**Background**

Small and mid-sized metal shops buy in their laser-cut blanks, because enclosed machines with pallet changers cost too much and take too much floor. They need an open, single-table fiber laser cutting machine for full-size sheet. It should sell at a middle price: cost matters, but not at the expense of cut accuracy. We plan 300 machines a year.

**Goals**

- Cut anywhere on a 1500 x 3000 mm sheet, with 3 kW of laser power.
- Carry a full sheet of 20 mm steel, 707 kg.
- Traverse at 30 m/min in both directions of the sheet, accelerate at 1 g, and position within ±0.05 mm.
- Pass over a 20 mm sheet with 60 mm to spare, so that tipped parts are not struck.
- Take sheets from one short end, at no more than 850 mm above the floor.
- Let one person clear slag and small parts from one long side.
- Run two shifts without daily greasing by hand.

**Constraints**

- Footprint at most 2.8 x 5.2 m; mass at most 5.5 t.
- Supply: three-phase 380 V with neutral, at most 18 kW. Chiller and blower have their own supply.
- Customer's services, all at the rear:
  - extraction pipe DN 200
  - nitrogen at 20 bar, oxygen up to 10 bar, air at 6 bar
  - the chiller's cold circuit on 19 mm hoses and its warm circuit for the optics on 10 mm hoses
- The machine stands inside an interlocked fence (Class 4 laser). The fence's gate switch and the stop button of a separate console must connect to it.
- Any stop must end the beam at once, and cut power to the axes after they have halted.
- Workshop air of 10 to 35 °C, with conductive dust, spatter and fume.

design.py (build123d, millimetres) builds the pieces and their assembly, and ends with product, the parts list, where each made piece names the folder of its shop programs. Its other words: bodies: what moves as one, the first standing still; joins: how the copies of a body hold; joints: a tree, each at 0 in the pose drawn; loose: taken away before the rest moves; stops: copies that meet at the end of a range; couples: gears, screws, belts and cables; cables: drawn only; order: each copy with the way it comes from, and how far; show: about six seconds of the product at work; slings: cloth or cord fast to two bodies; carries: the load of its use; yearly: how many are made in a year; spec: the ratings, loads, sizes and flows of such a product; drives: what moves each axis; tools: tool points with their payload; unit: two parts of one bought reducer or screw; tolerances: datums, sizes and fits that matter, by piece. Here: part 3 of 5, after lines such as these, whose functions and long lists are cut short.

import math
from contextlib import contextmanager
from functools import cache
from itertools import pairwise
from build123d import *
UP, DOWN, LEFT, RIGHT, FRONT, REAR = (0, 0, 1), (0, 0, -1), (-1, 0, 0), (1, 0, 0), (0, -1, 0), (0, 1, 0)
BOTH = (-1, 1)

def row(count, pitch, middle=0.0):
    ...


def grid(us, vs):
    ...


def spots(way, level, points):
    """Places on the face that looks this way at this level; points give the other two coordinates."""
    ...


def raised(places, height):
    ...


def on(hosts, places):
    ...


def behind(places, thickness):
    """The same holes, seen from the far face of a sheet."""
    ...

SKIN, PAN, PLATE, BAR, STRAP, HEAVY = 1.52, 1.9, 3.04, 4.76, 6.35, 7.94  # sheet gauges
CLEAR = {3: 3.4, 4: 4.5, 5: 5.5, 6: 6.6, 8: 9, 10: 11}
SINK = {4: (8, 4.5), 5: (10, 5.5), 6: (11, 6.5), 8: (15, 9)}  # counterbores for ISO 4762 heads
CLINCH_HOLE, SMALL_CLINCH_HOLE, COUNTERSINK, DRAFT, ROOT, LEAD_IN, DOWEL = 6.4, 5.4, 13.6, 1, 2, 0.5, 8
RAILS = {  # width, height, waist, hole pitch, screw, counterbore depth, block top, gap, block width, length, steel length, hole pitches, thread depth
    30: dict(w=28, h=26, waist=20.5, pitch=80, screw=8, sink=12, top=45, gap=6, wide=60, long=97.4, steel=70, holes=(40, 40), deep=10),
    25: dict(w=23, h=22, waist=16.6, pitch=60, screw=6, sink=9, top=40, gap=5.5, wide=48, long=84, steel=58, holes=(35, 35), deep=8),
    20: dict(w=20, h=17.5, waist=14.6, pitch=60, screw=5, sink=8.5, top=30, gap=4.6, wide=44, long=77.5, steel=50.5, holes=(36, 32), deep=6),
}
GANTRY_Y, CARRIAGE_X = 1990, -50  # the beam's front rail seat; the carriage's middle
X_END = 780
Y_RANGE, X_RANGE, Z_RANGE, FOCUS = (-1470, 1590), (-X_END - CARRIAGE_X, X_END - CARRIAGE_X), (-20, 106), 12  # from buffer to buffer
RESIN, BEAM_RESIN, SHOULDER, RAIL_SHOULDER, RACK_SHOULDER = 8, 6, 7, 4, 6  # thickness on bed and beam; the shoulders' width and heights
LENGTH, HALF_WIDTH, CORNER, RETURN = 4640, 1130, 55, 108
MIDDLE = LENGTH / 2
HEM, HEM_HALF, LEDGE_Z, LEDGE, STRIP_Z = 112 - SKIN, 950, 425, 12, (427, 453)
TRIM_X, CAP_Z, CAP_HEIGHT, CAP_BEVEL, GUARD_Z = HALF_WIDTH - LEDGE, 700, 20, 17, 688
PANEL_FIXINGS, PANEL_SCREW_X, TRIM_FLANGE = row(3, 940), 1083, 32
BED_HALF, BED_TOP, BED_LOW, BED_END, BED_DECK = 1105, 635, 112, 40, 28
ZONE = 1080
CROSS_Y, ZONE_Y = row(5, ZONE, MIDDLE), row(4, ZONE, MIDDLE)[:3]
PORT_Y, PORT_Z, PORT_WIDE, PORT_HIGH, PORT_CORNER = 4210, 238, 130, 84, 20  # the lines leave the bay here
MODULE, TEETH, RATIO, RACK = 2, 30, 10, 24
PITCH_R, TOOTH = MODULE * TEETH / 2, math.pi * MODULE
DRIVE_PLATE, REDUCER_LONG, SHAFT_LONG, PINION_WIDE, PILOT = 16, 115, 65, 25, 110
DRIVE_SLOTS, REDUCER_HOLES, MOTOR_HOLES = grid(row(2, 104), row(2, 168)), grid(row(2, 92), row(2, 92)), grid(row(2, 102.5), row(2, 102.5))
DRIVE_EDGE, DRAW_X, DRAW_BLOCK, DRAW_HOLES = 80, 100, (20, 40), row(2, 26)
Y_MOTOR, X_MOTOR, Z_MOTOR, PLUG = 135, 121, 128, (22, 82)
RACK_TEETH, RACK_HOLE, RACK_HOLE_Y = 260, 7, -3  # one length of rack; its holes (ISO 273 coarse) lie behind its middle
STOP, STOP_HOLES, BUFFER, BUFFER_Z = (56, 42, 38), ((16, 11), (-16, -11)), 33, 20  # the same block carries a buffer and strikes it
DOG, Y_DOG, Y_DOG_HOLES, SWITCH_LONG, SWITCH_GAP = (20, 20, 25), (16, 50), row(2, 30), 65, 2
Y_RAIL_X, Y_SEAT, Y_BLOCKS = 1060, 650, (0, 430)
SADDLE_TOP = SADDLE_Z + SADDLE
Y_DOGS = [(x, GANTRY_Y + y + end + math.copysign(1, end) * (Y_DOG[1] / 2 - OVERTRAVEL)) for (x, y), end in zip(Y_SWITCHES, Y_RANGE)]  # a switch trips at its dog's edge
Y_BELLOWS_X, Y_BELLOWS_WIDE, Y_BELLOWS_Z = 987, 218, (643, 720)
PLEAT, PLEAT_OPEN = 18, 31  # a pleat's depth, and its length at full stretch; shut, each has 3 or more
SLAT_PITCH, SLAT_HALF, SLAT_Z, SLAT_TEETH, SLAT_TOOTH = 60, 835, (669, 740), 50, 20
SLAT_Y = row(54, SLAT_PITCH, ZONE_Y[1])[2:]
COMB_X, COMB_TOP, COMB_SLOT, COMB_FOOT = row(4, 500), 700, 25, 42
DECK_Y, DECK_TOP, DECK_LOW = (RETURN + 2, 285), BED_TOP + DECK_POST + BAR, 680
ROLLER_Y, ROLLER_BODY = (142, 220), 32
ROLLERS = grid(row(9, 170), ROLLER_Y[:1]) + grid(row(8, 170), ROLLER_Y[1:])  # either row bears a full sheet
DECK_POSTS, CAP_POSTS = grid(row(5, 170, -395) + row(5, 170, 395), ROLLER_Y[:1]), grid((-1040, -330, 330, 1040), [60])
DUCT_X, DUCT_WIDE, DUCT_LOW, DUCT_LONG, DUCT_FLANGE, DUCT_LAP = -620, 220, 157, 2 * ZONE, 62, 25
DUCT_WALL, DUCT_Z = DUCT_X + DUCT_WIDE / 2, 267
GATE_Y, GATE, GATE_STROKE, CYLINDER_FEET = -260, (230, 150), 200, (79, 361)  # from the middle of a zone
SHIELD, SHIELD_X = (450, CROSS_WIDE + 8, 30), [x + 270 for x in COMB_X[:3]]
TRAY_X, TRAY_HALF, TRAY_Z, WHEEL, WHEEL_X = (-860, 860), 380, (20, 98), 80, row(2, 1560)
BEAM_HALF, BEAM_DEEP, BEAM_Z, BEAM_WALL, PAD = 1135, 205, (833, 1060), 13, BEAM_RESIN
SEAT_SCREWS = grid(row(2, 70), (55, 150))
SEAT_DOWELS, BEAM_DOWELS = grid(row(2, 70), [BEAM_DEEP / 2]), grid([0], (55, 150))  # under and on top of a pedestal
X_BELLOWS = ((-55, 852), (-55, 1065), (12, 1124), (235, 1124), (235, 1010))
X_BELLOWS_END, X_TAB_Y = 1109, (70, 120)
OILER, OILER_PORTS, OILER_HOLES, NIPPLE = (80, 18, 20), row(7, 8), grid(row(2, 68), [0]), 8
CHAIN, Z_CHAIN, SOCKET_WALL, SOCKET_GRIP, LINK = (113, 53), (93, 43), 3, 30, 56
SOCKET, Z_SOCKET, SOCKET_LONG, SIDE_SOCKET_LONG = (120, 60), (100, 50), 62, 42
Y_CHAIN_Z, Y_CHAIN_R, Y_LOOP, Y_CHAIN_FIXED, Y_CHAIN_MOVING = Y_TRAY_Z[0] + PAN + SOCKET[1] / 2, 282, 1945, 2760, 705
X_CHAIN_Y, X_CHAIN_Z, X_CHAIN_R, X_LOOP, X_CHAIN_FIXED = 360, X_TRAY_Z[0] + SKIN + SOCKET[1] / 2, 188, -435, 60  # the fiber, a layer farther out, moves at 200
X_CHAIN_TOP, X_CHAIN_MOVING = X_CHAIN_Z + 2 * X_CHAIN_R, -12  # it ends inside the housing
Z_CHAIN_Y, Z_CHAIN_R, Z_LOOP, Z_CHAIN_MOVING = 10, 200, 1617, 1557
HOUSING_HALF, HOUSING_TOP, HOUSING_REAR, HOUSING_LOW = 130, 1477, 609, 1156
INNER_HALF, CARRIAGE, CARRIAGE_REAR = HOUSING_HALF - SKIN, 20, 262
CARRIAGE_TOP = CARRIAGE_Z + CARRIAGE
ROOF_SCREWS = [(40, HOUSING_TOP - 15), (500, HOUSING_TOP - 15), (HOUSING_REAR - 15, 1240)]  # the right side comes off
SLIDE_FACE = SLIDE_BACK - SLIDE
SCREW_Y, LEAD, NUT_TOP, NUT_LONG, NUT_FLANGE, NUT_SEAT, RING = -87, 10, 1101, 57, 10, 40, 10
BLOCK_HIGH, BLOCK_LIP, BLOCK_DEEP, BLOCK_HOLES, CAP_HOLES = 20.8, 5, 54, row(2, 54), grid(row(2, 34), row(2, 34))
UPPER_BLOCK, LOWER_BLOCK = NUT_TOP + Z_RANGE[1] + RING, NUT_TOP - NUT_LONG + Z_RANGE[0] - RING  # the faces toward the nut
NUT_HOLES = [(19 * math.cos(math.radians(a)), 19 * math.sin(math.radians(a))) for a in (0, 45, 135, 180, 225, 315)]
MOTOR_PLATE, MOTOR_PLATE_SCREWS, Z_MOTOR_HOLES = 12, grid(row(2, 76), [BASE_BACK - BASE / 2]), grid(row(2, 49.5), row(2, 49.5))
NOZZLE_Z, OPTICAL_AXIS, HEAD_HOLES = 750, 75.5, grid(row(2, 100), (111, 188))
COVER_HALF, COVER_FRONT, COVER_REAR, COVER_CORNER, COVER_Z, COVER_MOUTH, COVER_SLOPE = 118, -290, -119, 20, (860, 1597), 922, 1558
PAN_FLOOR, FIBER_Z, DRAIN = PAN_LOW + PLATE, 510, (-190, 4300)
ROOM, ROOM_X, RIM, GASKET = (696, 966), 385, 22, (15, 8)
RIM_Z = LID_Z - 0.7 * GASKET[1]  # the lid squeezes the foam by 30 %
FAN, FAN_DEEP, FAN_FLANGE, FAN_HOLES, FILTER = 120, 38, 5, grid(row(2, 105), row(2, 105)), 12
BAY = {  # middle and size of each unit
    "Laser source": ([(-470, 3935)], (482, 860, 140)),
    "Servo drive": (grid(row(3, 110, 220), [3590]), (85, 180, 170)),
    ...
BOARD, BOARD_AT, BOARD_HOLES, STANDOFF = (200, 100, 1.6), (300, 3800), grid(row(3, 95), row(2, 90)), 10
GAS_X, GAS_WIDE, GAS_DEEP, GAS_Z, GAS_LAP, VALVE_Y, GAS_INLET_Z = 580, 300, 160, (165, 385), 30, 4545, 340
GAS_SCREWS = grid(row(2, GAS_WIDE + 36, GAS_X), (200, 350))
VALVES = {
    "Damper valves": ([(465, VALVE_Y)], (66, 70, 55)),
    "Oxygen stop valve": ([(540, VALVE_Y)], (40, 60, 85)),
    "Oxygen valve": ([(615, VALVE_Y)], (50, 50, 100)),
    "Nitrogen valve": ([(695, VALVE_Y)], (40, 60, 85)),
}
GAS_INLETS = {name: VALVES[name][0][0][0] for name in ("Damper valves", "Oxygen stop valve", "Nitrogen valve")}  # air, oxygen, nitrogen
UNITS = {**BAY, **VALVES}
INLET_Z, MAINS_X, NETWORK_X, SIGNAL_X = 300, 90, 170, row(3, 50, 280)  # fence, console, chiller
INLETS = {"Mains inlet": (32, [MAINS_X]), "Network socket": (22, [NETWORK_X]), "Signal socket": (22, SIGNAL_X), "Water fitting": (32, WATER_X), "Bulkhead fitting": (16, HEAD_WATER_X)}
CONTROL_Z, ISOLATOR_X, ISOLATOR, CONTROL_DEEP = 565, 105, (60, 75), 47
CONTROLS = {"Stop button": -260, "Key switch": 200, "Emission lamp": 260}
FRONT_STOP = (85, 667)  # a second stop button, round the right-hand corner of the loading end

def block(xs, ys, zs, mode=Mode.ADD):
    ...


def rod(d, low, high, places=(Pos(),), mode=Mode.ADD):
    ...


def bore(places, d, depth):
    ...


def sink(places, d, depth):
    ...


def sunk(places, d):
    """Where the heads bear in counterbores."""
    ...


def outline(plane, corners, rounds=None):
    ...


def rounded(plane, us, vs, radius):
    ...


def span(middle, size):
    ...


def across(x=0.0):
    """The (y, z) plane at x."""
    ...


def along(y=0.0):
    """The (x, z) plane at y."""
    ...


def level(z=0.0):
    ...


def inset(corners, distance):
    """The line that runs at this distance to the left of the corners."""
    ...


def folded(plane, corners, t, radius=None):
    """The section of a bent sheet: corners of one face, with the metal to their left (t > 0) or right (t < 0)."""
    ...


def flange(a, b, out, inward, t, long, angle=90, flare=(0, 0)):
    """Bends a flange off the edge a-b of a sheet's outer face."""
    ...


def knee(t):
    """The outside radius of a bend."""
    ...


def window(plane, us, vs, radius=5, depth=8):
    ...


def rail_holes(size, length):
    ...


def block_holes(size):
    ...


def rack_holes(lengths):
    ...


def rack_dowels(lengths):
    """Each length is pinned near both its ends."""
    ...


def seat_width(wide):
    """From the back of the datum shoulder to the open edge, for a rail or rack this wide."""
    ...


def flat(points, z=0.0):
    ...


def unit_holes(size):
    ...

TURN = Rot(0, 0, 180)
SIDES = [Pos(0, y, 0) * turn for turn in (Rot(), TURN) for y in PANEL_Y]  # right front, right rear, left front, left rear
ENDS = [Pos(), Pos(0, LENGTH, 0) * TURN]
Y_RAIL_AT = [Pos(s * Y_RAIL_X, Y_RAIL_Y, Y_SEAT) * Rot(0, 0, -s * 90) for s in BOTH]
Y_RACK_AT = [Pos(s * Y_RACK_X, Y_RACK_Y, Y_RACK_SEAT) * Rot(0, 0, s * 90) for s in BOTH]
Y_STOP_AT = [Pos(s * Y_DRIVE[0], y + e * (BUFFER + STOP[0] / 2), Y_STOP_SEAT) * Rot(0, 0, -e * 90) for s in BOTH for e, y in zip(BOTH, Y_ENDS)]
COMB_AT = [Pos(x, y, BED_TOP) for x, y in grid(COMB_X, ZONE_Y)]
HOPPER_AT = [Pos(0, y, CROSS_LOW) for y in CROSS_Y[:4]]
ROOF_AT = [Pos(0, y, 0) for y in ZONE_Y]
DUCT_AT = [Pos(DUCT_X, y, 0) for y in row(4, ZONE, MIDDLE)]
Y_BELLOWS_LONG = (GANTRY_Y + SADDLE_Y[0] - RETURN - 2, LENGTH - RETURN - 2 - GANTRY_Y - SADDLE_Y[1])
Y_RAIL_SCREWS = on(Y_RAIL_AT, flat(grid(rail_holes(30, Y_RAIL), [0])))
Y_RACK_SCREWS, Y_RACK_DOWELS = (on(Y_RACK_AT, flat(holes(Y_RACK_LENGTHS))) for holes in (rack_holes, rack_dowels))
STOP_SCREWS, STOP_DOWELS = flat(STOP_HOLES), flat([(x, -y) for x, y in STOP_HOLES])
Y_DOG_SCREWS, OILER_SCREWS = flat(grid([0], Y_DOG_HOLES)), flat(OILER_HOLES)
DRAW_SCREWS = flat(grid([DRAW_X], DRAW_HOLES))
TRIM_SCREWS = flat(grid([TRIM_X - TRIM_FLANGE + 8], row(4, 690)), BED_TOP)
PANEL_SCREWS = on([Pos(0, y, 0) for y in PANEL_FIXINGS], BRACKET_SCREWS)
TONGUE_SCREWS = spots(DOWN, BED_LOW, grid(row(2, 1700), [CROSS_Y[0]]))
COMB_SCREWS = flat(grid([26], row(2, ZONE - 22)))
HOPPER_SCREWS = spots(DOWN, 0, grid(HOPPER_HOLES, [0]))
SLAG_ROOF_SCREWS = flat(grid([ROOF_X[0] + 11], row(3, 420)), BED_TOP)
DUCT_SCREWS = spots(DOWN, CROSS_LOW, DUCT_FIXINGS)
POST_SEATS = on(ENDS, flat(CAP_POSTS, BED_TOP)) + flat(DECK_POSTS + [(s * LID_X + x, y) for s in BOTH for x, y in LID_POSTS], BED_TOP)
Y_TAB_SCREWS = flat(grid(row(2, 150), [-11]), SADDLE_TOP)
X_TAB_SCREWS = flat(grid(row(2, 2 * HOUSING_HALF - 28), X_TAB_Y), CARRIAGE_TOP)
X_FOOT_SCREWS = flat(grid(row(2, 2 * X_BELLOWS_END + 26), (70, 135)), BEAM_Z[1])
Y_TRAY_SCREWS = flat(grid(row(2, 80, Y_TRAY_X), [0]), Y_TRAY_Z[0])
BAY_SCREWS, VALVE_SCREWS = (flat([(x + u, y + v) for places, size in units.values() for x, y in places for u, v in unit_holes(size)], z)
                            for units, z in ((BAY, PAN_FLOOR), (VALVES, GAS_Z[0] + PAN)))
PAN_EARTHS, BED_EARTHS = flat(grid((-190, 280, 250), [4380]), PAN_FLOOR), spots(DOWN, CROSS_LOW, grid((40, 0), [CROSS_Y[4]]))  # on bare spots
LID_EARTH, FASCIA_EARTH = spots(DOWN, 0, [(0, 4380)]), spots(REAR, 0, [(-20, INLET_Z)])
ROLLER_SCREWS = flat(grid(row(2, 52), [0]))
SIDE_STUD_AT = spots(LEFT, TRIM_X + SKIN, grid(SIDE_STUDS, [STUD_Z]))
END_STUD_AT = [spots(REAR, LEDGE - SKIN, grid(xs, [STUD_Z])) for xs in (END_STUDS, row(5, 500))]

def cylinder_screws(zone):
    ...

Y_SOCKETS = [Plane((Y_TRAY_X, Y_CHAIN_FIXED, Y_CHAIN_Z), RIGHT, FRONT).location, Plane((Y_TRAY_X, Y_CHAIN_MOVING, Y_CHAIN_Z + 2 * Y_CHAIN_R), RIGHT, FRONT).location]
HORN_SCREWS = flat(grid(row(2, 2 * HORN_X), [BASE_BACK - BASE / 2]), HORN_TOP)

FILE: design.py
def make_housing_roof():
    top, rear, edge = HOUSING_TOP, HOUSING_REAR, INNER_HALF - knee(SKIN)
    (y0, y1), (z0, z1) = (0, rear - 64), (HOUSING_LOW + 60, top - 60)  # the flanges that take the right side
    with BuildPart() as roof:
        extrude(folded(across(), [(COVER_REAR + 3, top), (rear, top), (rear, HOUSING_LOW), (rear - 180, HOUSING_LOW)], -SKIN), amount=INNER_HALF, both=True)
        block(span(0, 2 * COVER_HALF - 8), (SLIDE_FACE + 4, COVER_REAR + 3), (top - SKIN, top))
        block((edge, INNER_HALF), (y0 - 2, y1 + 2), (top - SKIN, top), Mode.SUBTRACT)
        block((edge, INNER_HALF), (rear - SKIN, rear), (z0 - 2, z1 + 2), Mode.SUBTRACT)
        flange((edge, y0, top), (edge, y1, top), RIGHT, DOWN, SKIN, 22)
        flange((edge, rear, z0), (edge, rear, z1), RIGHT, FRONT, SKIN, 22)
        bore(spots(RIGHT, INNER_HALF, ROOF_SCREWS), CLINCH_HOLE, SKIN)
        bore(raised(HORN_SCREWS, SKIN), CLEAR[5], SKIN)
        window(level(top), span(0, Z_CHAIN[0]), span(Z_CHAIN_Y + Z_CHAIN_R, Z_CHAIN[1]), 3)
    return roof.part


def make_interface_board():
    with BuildPart() as board:
        extrude(rounded(level(), span(0, BOARD[0]), span(0, BOARD[1]), 2), amount=BOARD[2])
        bore(flat(BOARD_HOLES, BOARD[2]), 3.2, BOARD[2])
    return board.part


# ---------------------------------------------------------------- bought: fasteners

def hexagon(flats, low, high, mode=Mode.ADD):
    with BuildSketch(level(low)) as sketch:
        RegularPolygon(flats / 2, 6, major_radius=False)
    extrude(sketch.sketch, amount=high - low, mode=mode)


def turned(profile):
    revolve(outline(along(), profile), Axis.Z)


def make_cap_screw(d, long):
    head, key = {4: (7, 3), 5: (8.5, 4), 6: (10, 5), 8: (13, 6), 10: (16, 8)}[d]
    with BuildPart() as screw:
        rod(d, -long, 0)
        rod(head, 0, d)
        hexagon(key, 0.45 * d, d, Mode.SUBTRACT)
    return screw.part


def make_button_screw(d, long):
    head, high, key = {3: (5.7, 1.65, 2), 4: (7.6, 2.2, 2.5), 5: (9.5, 2.75, 3), 6: (10.5, 3.3, 4), 8: (14, 4.4, 5)}[d]
    with BuildPart() as screw:
        turned([(0, -long), (d / 2, -long), (d / 2, 0), (head / 2, 0), (head / 2, 0.3 * high), (0.65 * key, high), (0, high)])
        hexagon(key, 0.35 * high, high, Mode.SUBTRACT)
    return screw.part


def make_countersunk_screw(d, long):
    with BuildPart() as screw:
        turned([(0, -long), (d / 2, -long), (d / 2, -0.62 * d), (1.12 * d, 0), (0, 0)])
        hexagon(4, -0.4 * d, 0, Mode.SUBTRACT)
    return screw.part


def make_nut(d, flats, high):
    with BuildPart() as nut:
        hexagon(flats, 0, high)
        rod(d, 0, high, mode=Mode.SUBTRACT)
    return nut.part


def make_nylon_nut(d, flats, steel, high):
    with BuildPart() as nut:
        hexagon(flats, 0, steel)
        rod(0.94 * flats, steel, high)
        rod(d, 0, high, mode=Mode.SUBTRACT)
    return nut.part


def make_ring(inside, outside, high):
    with BuildPart() as ring:
        rod(outside, 0, high)
        rod(inside, 0, high, mode=Mode.SUBTRACT)
    return ring.part


def make_pin(d, long):
    with BuildPart() as pin:
        rod(d, 0, long)
        chamfer(pin.edges().filter_by(GeomType.CIRCLE).sort_by(Axis.Z)[-1], d / 10)
    return pin.part


def make_clinch_nut(d, shank, head):
    with BuildPart() as nut:
        rod(shank, -0.9, 0)
        rod(head, 0, 2)
        rod(d, -0.9, 2, mode=Mode.SUBTRACT)
    return nut.part


def make_shoulder_screw():
    with BuildPart() as screw:
        rod(8, -13, 0)
        rod(10, 0, 20)
        rod(16, 20, 27)
        hexagon(5, 23, 27, Mode.SUBTRACT)
    return screw.part


def make_key():
    with BuildPart() as key:
        block((8.5, 15.5), (-4, 4), (2, 22))
    return key.part


# ---------------------------------------------------------------- bought: guides and drives

def rail_bar(size, length, play):
    r = RAILS[size]
    w, n, h = r["w"] / 2 + play, r["waist"] / 2 + play, r["h"]
    half = [(w, -play), (w, h * 0.45), (n, h * 0.58), (n, h * 0.68), (w, h * 0.8), (w, h * 0.95 + play), (w - h * 0.05, h + play)]
    return outline(across(-length / 2), half + [(-y, z) for y, z in half[::-1]])


def make_rail(size, length):
    r = RAILS[size]
    with BuildPart() as rail:
        extrude(rail_bar(size, length, 0), amount=length, dir=RIGHT)
        holes = flat(grid(rail_holes(size, length), [0]), r["h"])
        bore(holes, r["screw"] + 1, r["h"])
        bore(holes, {8: 14, 6: 11, 5: 9.5}[r["screw"]], r["sink"])
    return rail.part


def nipple(size):
    """The tip of a block's oil nipple."""
    r = RAILS[size]
    return Vector(r["long"] / 2 + NIPPLE, 0, (r["h"] + r["top"]) / 2 - 1)


def make_rail_block(size):
    r = RAILS[size]
    with BuildPart() as part:
        block(span(0, r["steel"]), span(0, r["wide"]), (r["gap"], r["top"]))
        block(span(0, r["long"]), span(0, r["wide"] - 1.5), (r["gap"], r["top"] - 1.7))  # end caps with wipers
        rod(7, -NIPPLE, 0, spots(RIGHT, nipple(size).X, [(0, nipple(size).Z)]))
        extrude(rail_bar(size, r["long"], 0.08), amount=r["long"], dir=RIGHT, mode=Mode.SUBTRACT)
        bore(flat(block_holes(size), r["top"]), r["screw"], r["deep"])
    return part.part


def resin_seat(long, wide, thick, shoulder, screws, d, dowels=(), lean=0):
    """z = 0 is its face, and the datum shoulder stands at -y. On the beam's front its back follows the draft."""
    back, edge = seat_width(wide)
    under = [(y, -thick - math.tan(math.radians(lean)) * abs(y)) for y in ((back, 0, edge) if lean else (back, edge))]
    with BuildPart() as seat:
        extrude(outline(across(), [*under, (edge, 0), (-wide / 2, 0), (-wide / 2, shoulder), (back, shoulder)]), amount=long / 2, both=True)
        bore(flat(screws), CLEAR[d], 2 * thick)
        if dowels:
            bore(flat(dowels), DOWEL, thick)
    return seat.part


def make_rail_seat(size, length, thick, lean=0):
    r = RAILS[size]
    return resin_seat(length, r["w"], thick, RAIL_SHOULDER, grid(rail_holes(size, length), [0]), r["screw"], lean=lean)

def make_rack_seat(lengths, thick):
    return resin_seat(lengths * RACK_TEETH * TOOTH, RACK, thick, RACK_SHOULDER, rack_holes(lengths), 6, rack_dowels(lengths))


def make_beam_seat():
    with BuildPart() as seat:
        extrude(rounded(level(), span(0, 180), (16, BEAM_DEEP - 16), 6), amount=-BEAM_RESIN)
        bore(flat(SEAT_SCREWS), CLEAR[10], BEAM_RESIN)
        bore(flat(BEAM_DOWELS), DOWEL, BEAM_RESIN)
    return seat.part


def make_rack(lengths):
    """Lies along x with its teeth toward +y, a gap at its middle."""
    teeth, line, lean = lengths * RACK_TEETH, RACK / 2 - MODULE, math.tan(math.radians(20))
    thick = lambda y: TOOTH / 4 - 0.02 - (y - line) * lean
    tip, root = line + MODULE, line - 1.25 * MODULE
    flanks = [p for x in row(teeth, TOOTH) for p in ((x - thick(root), root), (x - thick(tip), tip), (x + thick(tip), tip), (x + thick(root), root))]
    end = teeth * TOOTH / 2
    with BuildPart() as rack:
        block((-end, end), (-RACK / 2, root - 0.5), (0, RACK))
        bore(flat(rack_holes(lengths), RACK), RACK_HOLE, RACK)
        bore(flat(rack_holes(lengths), RACK), *SINK[6])
        bore(flat(rack_dowels(lengths), RACK), DOWEL, RACK)
        extrude(Face(Wire.make_polygon([(-end, root - 0.5), (end, root - 0.5), (end, root), *flanks[::-1], (-end, root)])), amount=RACK, dir=UP)
    return rack.part


def make_pinion():
    """A tooth and the keyway point along +x."""
    base, root, tip = PITCH_R * math.cos(math.radians(20)), PITCH_R - 1.25 * MODULE, PITCH_R + MODULE
    involute = lambda r: math.tan(a := math.acos(min(base / r, 1))) - a
    half = lambda r: (TOOTH / 2 - 0.06) / (2 * PITCH_R) + involute(PITCH_R) - involute(r)
    at = lambda r, a: (r * math.cos(a), r * math.sin(a))
    with BuildPart() as pinion:
        with BuildSketch():
            with BuildLine():
                for k in range(TEETH):
                    a, b = 2 * math.pi * k / TEETH, 2 * math.pi * (k + 1) / TEETH
                    for s in BOTH:
                        ThreePointArc(*(at(r, a + s * half(r)) for r in (base, PITCH_R, tip)))
                    Line(at(tip, a - half(tip)), at(tip, a + half(tip)))
                    Polyline(at(base, a + half(base)), at(root, a + half(base)), at(root, b - half(base)), at(base, b - half(base)))
            make_face()
            Circle(12.51, mode=Mode.SUBTRACT)
            Rectangle(15.8, 8, align=(Align.MIN, Align.CENTER), mode=Mode.SUBTRACT)
        extrude(amount=PINION_WIDE)
    return pinion.part


HUB_SCREW = spots(REAR, 5, [(16.5, 95)])  # draws the input hub shut round the motor's shaft


def make_reducer_case():
    """z = 0 is the mounting face; the motor stands on top."""
    with BuildPart() as case:
        rod(PILOT - 0.03, -6, 0)
        extrude(rounded(level(), span(0, 120), span(0, 120), 10), amount=18)
        rod(115, 18, 80)
        extrude(rounded(level(80), span(0, 130), span(0, 130), 10), amount=REDUCER_LONG - 80)
        for d, low, high in ((35.1, -6, 20), (81, 19.9, 46), (20.1, 46, 56), (54, 55.9, REDUCER_LONG), (PILOT, REDUCER_LONG - 6, REDUCER_LONG)):
            rod(d, low, high, mode=Mode.SUBTRACT)
        bore(spots(DOWN, 0, REDUCER_HOLES) + flat(MOTOR_HOLES, REDUCER_LONG), 8, 16)
        rod(11, 0, 60, HUB_SCREW, Mode.SUBTRACT)
    return case.part


def make_reducer_output():
    with BuildPart() as shaft:
        rod(25, 0.5 - SHAFT_LONG, PINION_WIDE - SHAFT_LONG)
        rod(35, PINION_WIDE - SHAFT_LONG, 20)
        rod(80, 20, 45.9)  # planet carrier
        block((8.5, 13), (-4, 4), (2 - SHAFT_LONG, 22 - SHAFT_LONG), Mode.SUBTRACT)
        bore(spots(DOWN, 0.5 - SHAFT_LONG, [(0, 0)]), 8, 19)
    return shaft.part


def make_reducer_input():
    with BuildPart() as hub:
        rod(20, 46.1, 56)  # sun wheel
        rod(45, 56, 105)  # clamping hub
        rod(22, 59, 105, mode=Mode.SUBTRACT)
        block((0, 23), (-0.5, 0.5), (70, 105), Mode.SUBTRACT)
        for d, low, high in ((5, -22, -5), (CLEAR[5], -5, 0), (9, 0, 20)):
            rod(d, low, high, HUB_SCREW, Mode.SUBTRACT)
    return hub.part


def make_servo_case(long):
    """130 flange: pilot 110, four holes on a 145 circle. z = 0 is the flange; plugs toward +y."""
    with BuildPart() as case:
        rod(PILOT - 0.03, -5, 0)
        extrude(rounded(level(), span(0, 130), span(0, 130), 10), amount=12)
        with BuildSketch(level(12)):
            RegularPolygon(63, 8, major_radius=False, rotation=22.5)
        extrude(amount=long - 40)
        rod(100, long - 28, long)  # encoder cover
        block(span(0, 74), (60, PLUG[1] + 16), (long - 90, long - 65))
        rod(26, long - 65, long - 45, flat(grid(row(2, 2 * PLUG[0]), [PLUG[1]])))  # keyed power and encoder plugs
        for d, low, high in ((22.1, -5, long - 10), (71, 15.9, long - 39.9)):
            rod(d, low, high, mode=Mode.SUBTRACT)
        bore(flat(MOTOR_HOLES, 12), CLEAR[8], 12)
    return case.part


def make_servo_rotor(long):
    with BuildPart() as rotor:
        rod(22, -55, long - 12)
        rod(70, 16, long - 40)
    return rotor.part


def make_z_motor_case():
    """60 flange: pilot 50, four holes on a 70 circle; brake and encoder on top."""
    with BuildPart() as case:
        rod(49.97, -3, 0)
        extrude(rounded(level(), span(0, 60), span(0, 60), 4), amount=7)
        with BuildSketch(level(7)):
            RegularPolygon(29.5, 8, major_radius=False, rotation=22.5)
        extrude(amount=Z_MOTOR - 27)
        rod(54, Z_MOTOR - 20, Z_MOTOR)
        block(span(0, 36), (28, 44), (70, 100))  # sockets for power, brake and encoder
        for d, low, high in ((14.1, -3, Z_MOTOR - 8), (31, 9.9, 62.1), (41, 73.9, 82.1)):
            rod(d, low, high, mode=Mode.SUBTRACT)
        bore(flat(Z_MOTOR_HOLES, 7), CLEAR[5], 7)
    return case.part


def make_z_motor_rotor():
    with BuildPart() as rotor:
        rod(14, -30, Z_MOTOR - 10)
        rod(30, 10, 62)
        rod(40, 74, 82)  # brake disc
    return rotor.part


SCREW_TOP = UPPER_BLOCK + BLOCK_LIP  # the shoulder under the fixed bearings
SCREW_FOOT = LOWER_BLOCK - BLOCK_LIP
JOURNAL, DRIVE_END = 36, 15


def make_ball_screw():
    with BuildPart() as screw:
        rod(16, SCREW_FOOT, SCREW_TOP)
        rod(12, SCREW_FOOT - 11, SCREW_TOP + JOURNAL)
        rod(10, SCREW_TOP + JOURNAL, SCREW_TOP + JOURNAL + DRIVE_END)
        rod(13, SCREW_FOOT - 9.1, SCREW_FOOT - 8, mode=Mode.SUBTRACT)  # circlip groove
        rod(11.5, SCREW_FOOT - 9.1, SCREW_FOOT - 8)
    return screw.part


def make_ball_nut():
    with BuildPart() as nut:
        rod(48, -NUT_FLANGE, 0)
        block((-24, 24), (-20, 20), (-NUT_FLANGE, 0), Mode.INTERSECT)
        rod(28, -NUT_LONG, 0)
        bore(flat([(0, 0)]), 16.4, NUT_LONG)
        bore(flat(NUT_HOLES), CLEAR[5], NUT_FLANGE)
    return nut.part


def make_circlip():
    with BuildPart() as clip:
        add(make_ring(11.5, 15.5, 1))
        block((0, 9), (-1.5, 1.5), (0, 1), Mode.SUBTRACT)
    return clip.part


def make_coupling():
    with BuildPart() as coupling:
        rod(32, 0, 35)
        rod(10, 0, 17, mode=Mode.SUBTRACT)
        rod(14, 17, 35, mode=Mode.SUBTRACT)
        for z in (0, 23):  # slit clamping hubs
            block((0, 16), (-0.5, 0.5), (z, z + 12), Mode.SUBTRACT)
    return coupling.part


def make_buffer():
    with BuildPart() as buffer:
        turned([(0, 0), (13.5, 0), (18.5, BUFFER / 3), (18.5, 2 * BUFFER / 3), (13.5, BUFFER), (0, BUFFER)])
        rod(18, 8, BUFFER, mode=Mode.SUBTRACT)
        rod(6, -18, 0)
    return buffer.part


def make_proximity_switch():
    with BuildPart() as switch:
        rod(12, 0, SWITCH_LONG - 4)
        rod(8, SWITCH_LONG - 4, SWITCH_LONG)
    return switch.part


def make_beam_sensor():
    with BuildPart() as sensor:
        rod(6, -10, 0)
        hexagon(10, 0, 5)
        rod(5, 5, 18)
    return sensor.part


def make_oil_unit():
    with BuildPart() as unit:
        block(span(0, 150), (0, 3), span(0, 30))
        extrude(rounded(level(-50), span(0, 104), (3, 80), 12), amount=80)  # tank
        extrude(rounded(level(30), span(0, 110), (2, 83), 6), amount=40)  # pump and timer
        rod(30, 70, 80, flat([(-28, 45)]))
        bore(spots(REAR, 3, grid(row(2, 130), [0])), CLEAR[6], 3)
    return unit.part


def make_oil_distributor():
    long, wide, high = OILER
    with BuildPart() as distributor:
        block(span(0, long), span(0, wide), (0, high))
        rod(7, 0, NIPPLE, flat(grid(OILER_PORTS, [0]), high))  # the inlet and six metering valves; spare ones are plugged
        bore(raised(OILER_SCREWS, high), CLEAR[5], high)
    return distributor.part


# ---------------------------------------------------------------- bought: cutting head (z = 0 at the nozzle's tip, on the optical axis)

LENS_Z, LENS_HIGH = 145, 30
WATER_PORTS, GAS_PORT, HEAD_PLUG, HEAD_HIGH = ((-50, -14, 282), (-50, 10, 282)), (50, 0, 95), (-48, 52, 315), 364
QBH_PORTS, QBH_TOP = ((-34, 10, 385), (-34, -10, 455)), 470  # the fiber's plug is cooled after the head
ADAPTER, ADAPTER_STEM = 24, 12  # from the 6 mm fittings to the 10 mm hoses
ADAPTER_AT = [Pos(*WATER_PORTS[0]), Pos(*QBH_PORTS[1])]


def make_cutting_head():
    body = [(-38, 34), (-38, -32), (-20, -44), (20, -44), (38, -32), (38, 34)]
    with BuildPart() as head:
        turned([(0, 10), (14, 10), (14, 17), (21, 17), (21, 28), (32, 48), (0, 48)])  # ceramic ring, lock ring, sensor cone
        extrude(outline(level(48), body), amount=227, dir=UP)  # windows, focusing lens, collimator
        turned([(0, 275), (22, 275), (22, 335), (17, 335), (17, 352), (14, HEAD_HIGH), (0, HEAD_HIGH)])  # QBH socket
        block((-38, 38), (34, OPTICAL_AXIS), (102, 323))  # focus motor and its driver
        for x, z in HEAD_HOLES:
            extrude(rounded(along(OPTICAL_AXIS), span(x * 0.9, 30), span(z, 18), 5), amount=12, dir=FRONT)
        for x, y, z in (*WATER_PORTS, GAS_PORT, HEAD_PLUG):  # elbows and the M16 plug
            block((math.copysign(36, x), x + math.copysign(7, x)), span(y, 14), (z - 32, z - 18))
            rod(12, z - 18, z, flat([(x, y)]))
        rod(28, HEAD_HIGH, QBH_TOP)
        for (x, y, z), way in zip(QBH_PORTS, BOTH):
            block((x - 6, 0), span(y, 12), span(z - way * 20, 12))
            rod(12, z - way * 14, z, flat([(x, y)]))
        rod(12, 0, 10, spots(FRONT, -40, grid(row(2, 52), [88])))  # screws of the window drawer
        for d, low, high in ((14, 10, 17), (9, 17, 80), (28, 85, 300), (34.1, LENS_Z - FOCUS, LENS_Z + LENS_HIGH + FOCUS)):
            rod(d, low, high, mode=Mode.SUBTRACT)
        rod(12, 300, HEAD_HIGH, mode=Mode.SUBTRACT)
        rod(4, HEAD_HIGH, QBH_TOP, mode=Mode.SUBTRACT)  # the fiber runs through its plug
        bore(ADAPTER_AT, 6, ADAPTER_STEM)
        bore([Pos(*GAS_PORT)], 6, 28)  # the gas goes in under the lower window
        bore(spots(RIGHT, GAS_PORT[0] + 3, [(0, GAS_PORT[2] - 25)]), 6, GAS_PORT[0] + 3)
        sink(spots(FRONT, OPTICAL_AXIS - 12, HEAD_HOLES), 6, 12)
    return head.part


def make_hose_adapter():
    with BuildPart() as adapter:
        turned([(2, -ADAPTER_STEM), (3 - LEAD_IN, -ADAPTER_STEM), (3, LEAD_IN - ADAPTER_STEM), (3, 0), (8.5, 0), (8.5, ADAPTER), (5, ADAPTER), (5, 6), (2, 6)])
    return adapter.part


def make_focus_lens():
    with BuildPart() as lens:
        rod(34, LENS_Z, LENS_Z + LENS_HIGH)
        rod(28, LENS_Z + 8, LENS_Z + LENS_HIGH, mode=Mode.SUBTRACT)
    return lens.part


def make_nozzle():
    with BuildPart() as nozzle:
        turned([(1, 0), (2.5, 0), (14, 8), (14, 10), (7, 10), (7, 15), (4.5, 15)])
    return nozzle.part


# ---------------------------------------------------------------- bought: bellows and chains

def pleats(plane, corners, long, stretch):
    """Folded cloth between two end frames; corners run with the inside on their right."""
    count = math.ceil((long + stretch) / PLEAT_OPEN)
    band = lambda at, a, b: Wire.make_polygon([plane(at).from_local_coords(p) for p in inset(corners, -a) + inset(corners, -b)[::-1]])
    for at in (0, long - 2):
        loft([Face(band(at + d, 0, PLEAT)) for d in (0, 2)], ruled=True)
    add(Solid.make_loft([band(2 + (long - 4) * k / (2 * count), *((PLEAT - 1.2, PLEAT) if k % 2 else (0, 1.2))) for k in range(2 * count + 1)], ruled=True))


def y_bellows(long, stretch):
    (low, top), half = Y_BELLOWS_Z, Y_BELLOWS_WIDE / 2
    with BuildPart() as bellows:
        block((-88, 88), (-22, 1), (SADDLE_TOP, SADDLE_TOP + 2))
        block((-55, 55), (long - 2, long), (BED_TOP, top - 2))
        block((-55, 55), (long - 2, long + 25), (BED_TOP, BED_TOP + 2))
        bore(raised(Y_TAB_SCREWS + flat(grid(row(2, 80), [long + 13]), BED_TOP), 2), CLEAR[6], 2)
        pleats(along, [(-half, low), (-half, top - 16), (16 - half, top), (half - 16, top), (half, top - 16), (half, low)], long, stretch)
    return bellows.part


def make_front_bellows():
    return y_bellows(Y_BELLOWS_LONG[0], Y_RANGE[1])


def make_rear_bellows():
    return y_bellows(Y_BELLOWS_LONG[1], -Y_RANGE[0])


def x_bellows(side):
    start, end = CARRIAGE_X + side * HOUSING_HALF, side * X_BELLOWS_END
    tab, foot = span(sum(X_TAB_Y) / 2, 80), (58, 147)
    with BuildPart() as bellows:
        block((start, start + side * 2), tab, (CARRIAGE_TOP - 6, CARRIAGE_TOP + 2))
        block((start - side * 26, start + side), tab, (CARRIAGE_TOP, CARRIAGE_TOP + 2))
        block((end - side * 2, end), foot, (BEAM_Z[1], X_BELLOWS[2][1] - 2))
        block((end - side, end + side * 24), foot, (BEAM_Z[1], BEAM_Z[1] + 2))
        bore(raised(on([Pos(CARRIAGE_X, 0, 0)], X_TAB_SCREWS) + X_FOOT_SCREWS, 2), CLEAR[6], 2)
        pleats(lambda at: across(start + side * at), X_BELLOWS, abs(end - start), X_END + side * CARRIAGE_X)
    return bellows.part


def make_left_bellows():
    return x_bellows(-1)


def make_right_bellows():
    return x_bellows(1)


# Section, radius and the two runs up to the end links; each run is longer than half the travel that shortens it
CHAINS = {
    "Y": (CHAIN, Y_CHAIN_R, (Y_CHAIN_FIXED - Y_LOOP, GANTRY_Y + Y_CHAIN_MOVING - Y_LOOP)),
    "X": (CHAIN, X_CHAIN_R, (X_CHAIN_FIXED - X_LOOP, CARRIAGE_X + X_CHAIN_MOVING - X_LOOP)),
    "Z": (Z_CHAIN, Z_CHAIN_R, (Z_LOOP - HOUSING_TOP - SOCKET_LONG, Z_LOOP - Z_CHAIN_MOVING)),
}


def chain_holes(axis):
    (wide, high), radius, runs = CHAINS[axis]
    return [p for s, run in zip(BOTH, runs) for p in flat(grid([run + SOCKET_GRIP / 2], row(2, wide - 17)), s * radius + high / 2)]


def make_energy_chain(axis):
    """About the middle of its loop; both runs point along +x."""
    (wide, high), radius, (lower, upper) = CHAINS[axis]
    with BuildPart() as chain:
        with BuildLine(along()) as way:
            Line((lower + SOCKET_GRIP, -radius), (0, -radius))
            ThreePointArc((0, -radius), (-radius, 0), (0, radius))
            Line((0, radius), (upper + SOCKET_GRIP, radius))
        with BuildSketch(across(lower + SOCKET_GRIP).shift_origin((lower + SOCKET_GRIP, 0, -radius))):
            RectangleRounded(wide, high, 3.5)
            RectangleRounded(wide - 3, high - 3, 2, mode=Mode.SUBTRACT)
        sweep(path=way.wire())
        seams = [Pos(x, 0, s * (radius + high / 2)) for s, run in zip(BOTH, (lower, upper)) for x in range(LINK // 2, int(run) - 10, LINK)]
        count = round(math.pi * radius / LINK)
        seams += [Rot(0, -180 * (k + 0.5) / count, 0) * Pos(0, 0, radius + high / 2) for k in range(count)]
        for s, run in zip(BOTH, (lower, upper)):  # end links
            for side in BOTH:
                block((run + 3, run + SOCKET_GRIP), (side * (wide / 2 - 14.5), side * (wide / 2 - 1.4)), span(s * radius, high - 2.8))
        bore(chain_holes(axis), CLEAR[5], high)
        with Locations(*seams):  # gaps between the links
            Box(1.5, wide + 2, 0.9 * high, mode=Mode.SUBTRACT)
    return chain.part


# ---------------------------------------------------------------- bought: table, duct and bay

def make_ball_roller():
    with BuildPart() as roller:
        with BuildSketch():
            SlotOverall(66, 16)
            Circle(21)
        extrude(amount=2)
        turned([(0, -12), (ROLLER_BODY / 2, -12), (ROLLER_BODY / 2, 2), (18, 2), (17, 11), (10, 15), (0, 15)])
        with Locations((0, 0, 9.5)):
            Sphere(11)
        bore(raised(ROLLER_SCREWS, 2), CLEAR[5], 2)
    return roller.part


def make_wheel():
    with BuildPart() as wheel:
        turned([(5.05, 0), (12, 0), (12, 1.5), (WHEEL / 2 - 2, 1.5), (WHEEL / 2, 3.5), (WHEEL / 2, 16), (WHEEL / 2 - 2, 18), (12, 18), (12, 19.5), (5.05, 19.5)])
    return wheel.part


# ISO 6432, bore 20
CYLINDER_X, CYLINDER_NOSE, CYLINDER_CAP, CYLINDER_LONG = 22, CYLINDER_FEET[0] + 10, 16, GATE_STROKE + 62
CYLINDER_AXIS, CYLINDER_PORTS = spots(REAR, 0, [(CYLINDER_X, 0)]), (CYLINDER_NOSE + 8, CYLINDER_NOSE + CYLINDER_LONG - 8)
GATE_LUG, ROD_TIP, ROD_THREAD = GATE_Y + GATE[0] / 2 + knee(PAN), CYLINDER_NOSE - 44 - GATE_STROKE, 20


def make_air_cylinder():
    front, rear = CYLINDER_NOSE, CYLINDER_NOSE + CYLINDER_LONG
    with BuildPart() as barrel:
        for d, low, high in ((21.3, front, rear), (22, front - 20, front), (22, rear, rear + 20), (27, front, front + CYLINDER_CAP), (27, rear - CYLINDER_CAP, rear)):
            rod(d, low, high, CYLINDER_AXIS)
        for y in CYLINDER_FEET:
            block((0, 3), span(y, 20), (-38, 14))
            block((0, CYLINDER_X), span(y, 8), (-14, 14))
        rod(10, 10, 24, flat(grid([CYLINDER_X], CYLINDER_PORTS)))  # push-in fittings
        rod(8.1, front - 20, front + CYLINDER_CAP, CYLINDER_AXIS, Mode.SUBTRACT)
        rod(20.1, front + CYLINDER_CAP, rear - CYLINDER_CAP, CYLINDER_AXIS, Mode.SUBTRACT)
        bore(spots(RIGHT, 3, grid(CYLINDER_FEET, [-30])), CLEAR[5], 3)
    return barrel.part


def make_piston_rod():
    with BuildPart() as piston:
        rod(8, ROD_TIP, CYLINDER_NOSE + CYLINDER_CAP, CYLINDER_AXIS)
        rod(20, CYLINDER_NOSE + CYLINDER_CAP, CYLINDER_NOSE + CYLINDER_LONG - CYLINDER_CAP - GATE_STROKE, CYLINDER_AXIS)
    return piston.part


TERMINALS = {"Laser source": 5, "Drive breaker": 4, "Control breaker": 2, "Servo drive": 5, "Z servo drive": 4, "Motion controller": 10, "Height controller": 4, "Safety relay": 9,
             "Power supply": 5, "Main breaker": 5, "Contactor": 6, "Oxygen stop valve": 3, "Oxygen valve": 3, "Nitrogen valve": 3, "Damper valves": 8}
LANES, LAYER, FIBER_BOOT = row(7, 12), 12, 30  # the lines lie in three layers of seven in the Y chain, with the beam sensor's thin lead between two of them


def terminals(name):
    """Where the plugs and fittings stand on top of a unit: along its length, or in two rows on a small one."""
    (wide, long, _), count = UNITS[name][1], TERMINALS[name]
    if name == "Laser source":  # water at the rear, plugs at the front
        return grid([90], row(2, 55, long / 2 - 70)) + grid(row(3, 55, 90), [40 - long / 2])
    if long >= 150:
        return grid([0], row(count, (long - 20) / count))
    columns = (count + 1) // 2
    return grid(row(columns, (wide - 4) / columns), row(2, long / 2))[:count]


def make_bay_unit(name):
    wide, long, high = size = UNITS[name][1]
    with BuildPart() as unit:
        extrude(rounded(level(), span(0, wide), span(0, long), 3), amount=high)
        for x, y in unit_holes(size):
            block(span(x, 24), span(y - math.copysign(1, y), 22), (0, 2))
        bore(flat(unit_holes(size), 2), CLEAR[5], 2)
        with Locations(*[(x, y, high + 5) for x, y in terminals(name)]):
            Box(11, 14, 10)
        if name == "Laser source":
            rod(22, high, high + 10, flat(terminals(name)[:2]))  # water nipples
            rod(16, 0, FIBER_BOOT, spots(RIGHT, wide / 2, [(PORT_Y + LANES[0] - BAY[name][0][0][1], FIBER_Z - PAN_FLOOR)]))
        if "ervo" in name:  # heat sink
            for z in range(20, high - 10, 15):
                block((wide / 2 - 18, wide / 2), span(0, long), span(z, 9), Mode.SUBTRACT)
    return unit.part


def make_bay_gasket():
    """At its free thickness."""
    with BuildPart() as gasket:
        for grow, mode in ((RIM - 2, Mode.ADD), (RIM - 2 - GASKET[0], Mode.SUBTRACT)):
            extrude(rounded(level(RIM_Z), *(span(0, size + 2 * grow) for size in ROOM), grow), amount=GASKET[1], mode=mode)
    return gasket.part


def make_filter():
    with BuildPart() as mat:
        extrude(rounded(level(), span(0, FAN), span(0, FAN), 7), amount=FILTER)
        for x in row(26, 4):
            block(span(x, 2.5), span(0, 2 * math.sqrt(56**2 - x**2)), (0, FILTER), Mode.SUBTRACT)
        bore(flat(FAN_HOLES, FILTER), CLEAR[4], FILTER)
    return mat.part


def panel_barrel(thread, flats):
    """z = 0 is the panel's outer face."""
    hexagon(flats, 0, 6)
    rod(flats - 3, 6, 22)
    rod(thread, -14, 0)


def make_bulkhead(thread, flats, passage):
    with BuildPart() as fitting:
        panel_barrel(thread, flats)
        rod(passage, -14, 22, mode=Mode.SUBTRACT)
    return fitting.part


def make_fan():
    with BuildPart() as fan:
        for z in (0, FAN_DEEP - FAN_FLANGE):
            extrude(rounded(level(z), span(0, FAN), span(0, FAN), 7), amount=FAN_FLANGE)
        rod(FAN - 1, 0, FAN_DEEP)
        rod(9, 0, FAN_DEEP, flat(FAN_HOLES))
        rod(115.6, 0, FAN_DEEP, mode=Mode.SUBTRACT)
        rod(54, 4, FAN_DEEP)
        for xs, ys in ((span(0, FAN - 3), span(0, 6)), (span(0, 6), span(0, FAN - 3))):
            block(xs, ys, (FAN_DEEP - 4.5, FAN_DEEP))
        bore(flat(FAN_HOLES, FAN_DEEP), 4.3, FAN_DEEP)
    return fan.part


def make_mains_inlet():
    with BuildPart() as inlet:
        panel_barrel(32, 36)
        rod(28, 6, 22, mode=Mode.SUBTRACT)
        block((12, 15), (-1.5, 1.5), (6, 22))  # key
        rod(4, 6, 19, PolarLocations(8, 5, 36).locations)
    return inlet.part


def make_network_socket():
    with BuildPart() as socket:
        panel_barrel(22, 27)
        block(span(0, 12), span(0, 7), (6, 22), Mode.SUBTRACT)  # RJ45
        block(span(0, 6), (-6, 0), (6, 22), Mode.SUBTRACT)
    return socket.part


def make_signal_socket():
    with BuildPart() as socket:
        panel_barrel(22, 27)
        rod(18, 6, 22, mode=Mode.SUBTRACT)
        block((7.5, 10), (-1, 1), (6, 22))  # key
        rod(1.6, 6, 16, PolarLocations(5.5, 8, 22.5).locations)
    return socket.part


LUG = (0, 12, 14)  # where the wire leaves the barrel


def make_earth_lug():
    with BuildPart() as lug:
        extrude(rounded(level(), span(0, 10), (-5, LUG[1] + 5), 4), amount=1)
        rod(8, 1, LUG[2], flat([LUG[:2]]))
        bore(flat([(0, 0)], 1), 5.3, 1)
    return lug.part


def make_grommet(long, wide, corner, sheet, holes=None):
    """Open, or shut by a membrane that grips each line in a hole of its own."""
    def ring(grow, low, high, mode=Mode.ADD):
        extrude(rounded(level(low), span(0, long + 2 * grow), span(0, wide + 2 * grow), corner + grow), amount=high - low, mode=mode)

    with BuildPart() as grommet:
        ring(4, 0, 2)
        ring(0, -sheet, 0)
        ring(0.8, -sheet - 2, -sheet)  # bead
        ring(-3, -sheet - 2, -1 if holes else 2, Mode.SUBTRACT)
        for x, y, d in holes or ():
            bore(flat([(x, y)], 2), d, 3)
    return grommet.part


def make_entry(name):
    return make_grommet(PORT_HIGH, PORT_WIDE, PORT_CORNER, PLATE, PIERCED[name])


def make_stop_button():
    with BuildPart() as button:
        turned([(0, -14), (11, -14), (11, 0), (14.75, 0), (14.75, 11), (9, 11), (9, 20), (20, 22), (20, 33), (14, 38), (0, 39)])
        rod(19, -CONTROL_DEEP, -14)  # two normally closed contacts
    return button.part


def make_key_switch():
    with BuildPart() as switch:
        turned([(0, -CONTROL_DEEP), (9.5, -CONTROL_DEEP), (9.5, -14), (11, -14), (11, 0), (14.75, 0), (14.75, 11), (9, 11), (9, 20), (0, 20)])
        block(span(0, 2.5), span(0, 22), (20, 45))  # key
    return switch.part


def make_emission_lamp():
    with BuildPart() as lamp:
        turned([(0, -CONTROL_DEEP), (9.5, -CONTROL_DEEP), (9.5, -14), (11, -14), (11, 0), (14.75, 0), (14.75, 6), (12, 12), (0, 14)])
    return lamp.part


def make_isolator_handle():
    with BuildPart() as handle:
        rod(22, -14, 0)
        extrude(rounded(level(), span(0, 66), span(0, 66), 5), amount=8)
        rod(56, 8, 20)
        block(span(0, 12), span(0, 52), (20, 36))
        bore(spots(RIGHT, 6, grid(row(3, 14), [28])), 8.5, 12)  # for padlocks
    return handle.part


def make_isolator():
    """In its shroud; z = 0 lies on the panel."""
    (wide, deep) = ISOLATOR
    with BuildPart() as switch:
        extrude(rounded(level(), span(0, wide), span(0, wide), 4), amount=deep)
        rod(22, 0, 15, mode=Mode.SUBTRACT)
    return switch.part


# ---------------------------------------------------------------- assembly plan: where each copy sits, on which body, in which order

GANTRY, CARRIAGE_AT = Pos(0, GANTRY_Y, 0), Pos(CARRIAGE_X, GANTRY_Y, 0)
FRAMES = {"gantry": GANTRY, "carriage": CARRIAGE_AT, "slide": CARRIAGE_AT, "focus": CARRIAGE_AT, "Z screw": CARRIAGE_AT}
PLACES, BODIES, JOINS, STEPS = {}, {"bed": []}, [], [[]]


def place(body, name, places):
    known = PLACES.setdefault(name, [])
    names = [f"{name}-{len(known) + k + 1}" for k in range(len(places))]
    known += [FRAMES.get(body, Pos()) * p for p in places]
    BODIES.setdefault(body, []).extend(names)
    return names


def step(names, way=UP, travel=300):
    STEPS[-1].append({"put": names, "from": [round(v, 4) + 0.0 for v in way], "travel": travel} if STEPS[-1] else {"put": names})
    return names


def put(body, name, places=(Pos(),), way=UP, travel=300):
    return step(place(body, name, places), way, travel)


def fasten(body, name, places, travel=45, way=1):
    """Each copy comes in along its own axis."""
    ways = {}
    for copy, p in zip(names := place(body, name, places), places):
        ways.setdefault(tuple(round(way * v, 4) for v in p.z_axis.direction), []).append(copy)
    for direction, group in ways.items():
        step(group, direction, travel)
    return names


def cap(body, d, long, places):
    return fasten(body, f"Cap screw M{d}x{long}", places, long + 20)


def button(body, d, long, places):
    return fasten(body, f"Button screw M{d}x{long}", places, long + 10)


def join(kind, copies, hosts):
    JOINS.extend([copy, hosts[k * len(hosts) // len(copies)], kind] for k, copy in enumerate(copies))
    return copies


def clinch(body, places, sheet, nut="Clinch nut"):
    join("press", fasten(body, nut, places, 15), sheet)


def pour(body, name, places, casting):
    STEPS[-1].append({"put": join("glue", place(body, name, places), casting), "in_place": "poured"})


@contextmanager
def aside(name, way=UP, travel=300):
    """What is put in here is built on a bench, and goes in as one."""
    STEPS.append([])
    yield
    steps = STEPS.pop()
    STEPS[-1] += [{"group": name, "steps": steps}, {"put": ["@" + name], "from": list(way), "travel": travel}]


def facing(at, way):
    return tuple((at * Pos(*way)).position - at.position)


def studded_strip(name, at, studs, outward):
    """Joins a lower panel and its trim: flush studs in the strip, nuts behind."""
    with aside(f"{name.lower()} {len(PLACES.get(name, [])) + 1}", facing(at, outward), 150):
        strip = put("bed", name, [at])
        join("press", fasten("bed", "Stud", on([at], studs), 20, -1), strip)
    fasten("bed", "Lock nut M4", raised(on([at], studs), 3 * SKIN), 15)


def rack_drive(name, link, at, motor, turn=Rot()):
    """Motor, reducer and pinion on their slotted plate, with the draw screw that sets the mesh."""
    flange_at, shaft, rotor = at * Pos(0, 0, DRIVE_PLATE), f"{name} pinion", f"{name} rotor"
    motor_at, pinion_at = flange_at * Pos(0, 0, REDUCER_LONG) * turn, flange_at * Pos(0, 0, -SHAFT_LONG)
    FRAMES[shaft] = FRAMES[rotor] = FRAMES[link]
    with aside(f"{name} drive"):
        _, output, hub = step(place(link, "Reducer", [flange_at]) + place(shaft, "Reducer output", [flange_at]) + place(rotor, "Reducer input", [flange_at]))
        put(link, "Drive plate", [at], DOWN, 100)
        cap(link, 8, 20, sunk(on([at], spots(DOWN, 0, REDUCER_HOLES)), 8))
        put(shaft, "Key", [pinion_at], facing(at, RIGHT), 20)
        pinion, = put(shaft, "Pinion", [pinion_at], DOWN, 40)
        fasten(shaft, "Pinion washer", behind([pinion_at], 0))
        button(shaft, 8, 20, behind([pinion_at], PLATE))  # set with threadlocker, as are all screws on the moving links
        case, turning = step(place(link, motor, [motor_at]) + place(rotor, motor + " rotor", [motor_at]), UP, 80)
        join("clamp", [turning], [hub])
        fasten(rotor, "Cap screw M5x16", on([flange_at], HUB_SCREW), 90)
        cap(link, 8, 25, on([motor_at], flat(MOTOR_HOLES, 12)))
    fasten(link, "Washer M8", on([at], flat(DRIVE_SLOTS, DRIVE_PLATE)))
    cap(link, 8, 35, on([at], flat(DRIVE_SLOTS, DRIVE_PLATE + 1.6)))
    put(link, "Draw block", [at])
    cap(link, 6, 30, on([at], raised(DRAW_SCREWS, DRIVE_PLATE)))
    cap(link, 6, 45, on([at], spots(RIGHT, DRAW_X + DRAW_BLOCK[0] / 2, [(0, DRIVE_PLATE / 2)])))
    return dict(name=name, link=link, at=list((FRAMES[link] * flange_at).position), motor=[case, turning], gears=[hub, output], pinion=pinion)


def stop_blocks(body, places, buffered):
    """Screwed down, reamed together with bed or beam, and pinned flush; gives the buffers, or the blocks if they are strikers."""
    stops, buffers = [], []
    for at in places:
        with aside(f"stop block {len(PLACES.get('Stop block', [])) + 1}", facing(at, UP), 60):
            stops += put(body, "Stop block", [at])
            if buffered:
                buffers += fasten(body, "Buffer", on([at], spots(RIGHT, STOP[0] / 2, [(0, BUFFER_Z)])))
    cap(body, 8, 45, sunk(on(places, raised(STOP_SCREWS, STOP[2])), 8))
    join("press", fasten(body, "Dowel 8x50", on(places, raised(STOP_DOWELS, STOP[2] - 50)), 60), stops)
    return buffers or stops


def racks(body, name, places, screws, dowels):
    """Pushed back against the shoulder, screwed down and pinned."""
    copies = put(body, name, places)
    cap(body, 6, 40, sunk(raised(screws, RACK), 6))
    join("press", put(body, "Dowel 8x40", raised(dowels, RACK - 44), UP, 60), copies)


def oiler(body, at):
    fasten(body, "Oil distributor", [at])
    cap(body, 5, 30, on([at], raised(OILER_SCREWS, OILER[2])))


def panel_mount(name, d, seats, sheet=SKIN):
    fasten("bed", name, seats, 70)
    fasten("bed", f"Panel nut M{d}", behind(seats, sheet), 60)


def earth_lugs(seats):
    fasten("bed", "Earth lug", seats)
    fasten("bed", "Toothed washer", raised(seats, 1))
    return raised(seats, 1.6)


def earth_stud(seats, sheet, thickness):
    join("press", fasten("bed", "Earth stud", seats, 20, -1), sheet)
    fasten("bed", "Lock nut M5", earth_lugs(raised(seats, thickness)), 15)


def switches(body, seats, reach):
    """Seats: the face that takes the lock nut; reach: from there to the sensing face."""
    fasten(body, "Limit switch", raised(seats, -reach), 80)
    fasten(body, "Lock nut M12", seats, 40)


def rail_screws(size, seats):
    return raised(seats, RAILS[size]["h"] - RAILS[size]["sink"])


# Bed, duct and hoppers; the bed is lifted onto trestles, and gets its feet last
bed_copy = put("bed", "Bed")
pour("bed", "Y rail seat", Y_RAIL_AT, bed_copy)
pour("bed", "Y rack seat", Y_RACK_AT, bed_copy)
button("bed", 5, 10, earth_lugs(BED_EARTHS))

with aside("duct", DOWN, 300):
    troughs = [put("bed", name, [at], REAR) for name, at in zip(["Zone duct"] * 3 + ["Rear duct"], DUCT_AT)]
    for trough, before in zip(troughs[1:], troughs):
        join("weld", trough, before)
    for at, trough in zip(DUCT_AT, troughs):
        wall = join("weld", put("bed", "Duct wall", [at]), trough)
        join("weld", join("weld", put("bed", "Duct lid", [at]), trough), wall)
    for zone, trough in zip(ZONE_Y, troughs):
        for side, turn in zip(BOTH, (Rot(180, 0, 0), Rot())):
            at = Pos(DUCT_WALL, zone + GATE_Y + GATE_STROKE / 2, DUCT_Z + side * (GATE[1] / 2 - 1.5)) * turn
            join("weld", put("bed", "Gate guide", [at], RIGHT, 60), trough)
        clinch("bed", behind(cylinder_screws(zone), SKIN), trough)
    join("weld", put("bed", "Duct blank", DUCT_AT[:1], FRONT), troughs[0])
    end = join("weld", put("bed", "Duct outlet", [DUCT_AT[-1] * TURN], REAR), troughs[-1])
    join("weld", put("bed", "Exhaust spigot", spots(REAR, MIDDLE + DUCT_LONG + SKIN, [(DUCT_X, DUCT_Z)]), REAR), end)
    for k, zone in enumerate(ZONE_Y, 1):
        put(f"gate {k}", "Damper gate", [Pos(DUCT_WALL, zone + GATE_Y, DUCT_Z)], FRONT, 260)
        lug = spots(REAR, zone + GATE_LUG, [(DUCT_WALL + CYLINDER_X, DUCT_Z)])
        with aside(f"cylinder {k}", REAR, 40):
            step(place("bed", "Damper cylinder", [Pos(DUCT_WALL, zone, DUCT_Z)]) + place(f"gate {k}", "Damper rod", [Pos(DUCT_WALL, zone, DUCT_Z)]))
            put(f"gate {k}", "Thin nut M8", lug, FRONT, 25)
        button("bed", 5, 10, raised(cylinder_screws(zone), 3))
        fasten(f"gate {k}", "Lock nut M8", behind(lug, PAN), 25)
button("bed", 6, 16, raised(on(DUCT_AT, DUCT_SCREWS), 2 * SKIN))
put("bed", "Hopper slope", HOPPER_AT[:3], DOWN)
put("bed", "Rear hopper slope", raised(HOPPER_AT[1:3], -PAN) + HOPPER_AT[3:], DOWN)  # between two zones, both slopes hang on the same screws
button("bed", 6, 16, raised(on(HOPPER_AT[::3], HOPPER_SCREWS), PAN) + raised(on(HOPPER_AT[1:3], HOPPER_SCREWS), 2 * PAN))
put("bed", "Slag roof", ROOF_AT)
button("bed", 6, 16, raised(on(ROOF_AT, SLAG_ROOF_SCREWS), PLATE))

# Y guides and racks
put("bed", "Y rail", Y_RAIL_AT)
cap("bed", 8, 40, rail_screws(30, Y_RAIL_SCREWS))
racks("bed", "Y rack", Y_RACK_AT, Y_RACK_SCREWS, Y_RACK_DOWELS)
put("bed", "Y dog", flat(Y_DOGS, BED_TOP))
cap("bed", 6, 30, sunk(on(flat(Y_DOGS, BED_TOP + DOG[2]), Y_DOG_SCREWS), 6))
Y_BUFFERS = stop_blocks("bed", Y_STOP_AT, True)

# Cladding; the Y blocks slide on before the ends are shut
for k, at in enumerate(SIDES):
    with aside(f"side cladding {k + 1}", facing(at, RIGHT)):
        panel = put("bed", "Ported panel" if k == 1 else "Side panel", [at])
        if k == 1:
            join("snap", fasten("bed", "Panel grommet", spots(RIGHT, HALF_WIDTH, [(PORT_Y, PORT_Z)])), panel)
        put("bed", "Side trim", [at])
        studded_strip("Side strip", at, SIDE_STUD_AT, RIGHT)
put("bed", "Rail guard", SIDES)
button("bed", 6, 16, raised(on(SIDES, TRIM_SCREWS), 2 * SKIN))
button("bed", 8, 20, raised(on(SIDES[2:], PANEL_SCREWS), SKIN))
for k, at in enumerate(on(SIDES[:2], [Pos(0, y, 0) for y in PANEL_FIXINGS]), 1):
    with aside(f"tray bracket {k}", DOWN, 100):
        bracket = put("bed", "Tray bracket", [at])
        join("weld", put("bed", "Bracket heel", [at]), bracket)
button("bed", 8, 25, raised(on(SIDES[:2], PANEL_SCREWS), SKIN + HEAVY))
put("bed", "Front chain tray", SIDES[:1])
with aside("rear chain tray"):
    tray = put("bed", "Rear chain tray", SIDES[1:2])
    join("weld", put("bed", "Chain socket", Y_SOCKETS[:1]), tray)
button("bed", 5, 10, on(on(SIDES[:2], [Pos(0, y, PAN) for y in PANEL_FIXINGS]), Y_TRAY_SCREWS))
put("gantry", "Y block", [Pos(s * Y_RAIL_X, y, Y_SEAT) * Rot(0, 0, -e * 90) for s in BOTH for e, y in zip(BOTH, Y_BLOCKS)], FRONT, 2600)
put("bed", "Cap post", POST_SEATS[:8])
for k, (at, name) in enumerate(zip(ENDS, ("Front", "Rear"))):
    with aside(f"{name.lower()} cladding", facing(at, FRONT)):
        panel = put("bed", f"{name} fascia", [at])
        put("bed", f"{name} trim", [at])
        studded_strip(f"{name} strip", at, END_STUD_AT[k], FRONT)
        if name == "Front":
            panel_mount("Stop button", 22, spots(RIGHT, TRIM_X, [FRONT_STOP]))
            continue
        clinch("bed", behind(spots(REAR, LENGTH, GAS_SCREWS), SKIN), panel)
        earth_stud(on([at], FASCIA_EARTH), panel, SKIN)
        for fitting, (d, xs) in INLETS.items():
            panel_mount(fitting, d, spots(REAR, LENGTH, grid(xs, [INLET_Z])))
        for control, x in CONTROLS.items():
            panel_mount(control, 22, spots(REAR, LENGTH - LEDGE, [(x, CONTROL_Z)]))
        seat = spots(REAR, LENGTH - LEDGE, [(ISOLATOR_X, CONTROL_Z)])
        fasten("bed", "Isolator handle", seat)
        fasten("bed", "Isolator", behind(seat, SKIN))
button("bed", 6, 16, raised(on(ENDS, TONGUE_SCREWS), SKIN))
with aside("gas panel", REAR):
    panel = put("bed", "Gas panel")
    clinch("bed", behind(VALVE_SCREWS, PAN), panel)
    for name, (places, _) in VALVES.items():
        put("bed", name, flat(places, GAS_Z[0] + PAN))
    button("bed", 5, 10, raised(VALVE_SCREWS, 2))
    panel_mount("Bulkhead fitting", 16, spots(REAR, LENGTH + PAN, grid(GAS_INLETS.values(), [GAS_INLET_Z])), PAN)
button("bed", 5, 10, spots(REAR, LENGTH + PAN, GAS_SCREWS))

# Table
put("bed", "Slat comb", COMB_AT)
button("bed", 6, 20, raised(on(COMB_AT, COMB_SCREWS), BAR))
join("rests", put("bed", "Cross shield", flat(grid(SHIELD_X, CROSS_Y[1:3]), BED_TOP)), bed_copy)
SLATS = put("bed", "Slat", [Pos(0, y, SLAT_Z[0]) for y in SLAT_Y])
JOINS += [[slat, f"Slat comb-{len(ZONE_Y) * k + int((y - CROSS_Y[0]) // ZONE) + 1}", "rests"] for slat, y in zip(SLATS, SLAT_Y) for k in range(len(COMB_X))]
put("bed", "Deck post", flat(DECK_POSTS, BED_TOP))
with aside("front deck"):
    deck = put("bed", "Front deck")
    clinch("bed", behind(on(flat(ROLLERS, DECK_TOP), ROLLER_SCREWS), BAR), deck)
    put("bed", "Ball roller", flat(ROLLERS, DECK_TOP))
    button("bed", 5, 10, on(flat(ROLLERS, DECK_TOP + 2), ROLLER_SCREWS))
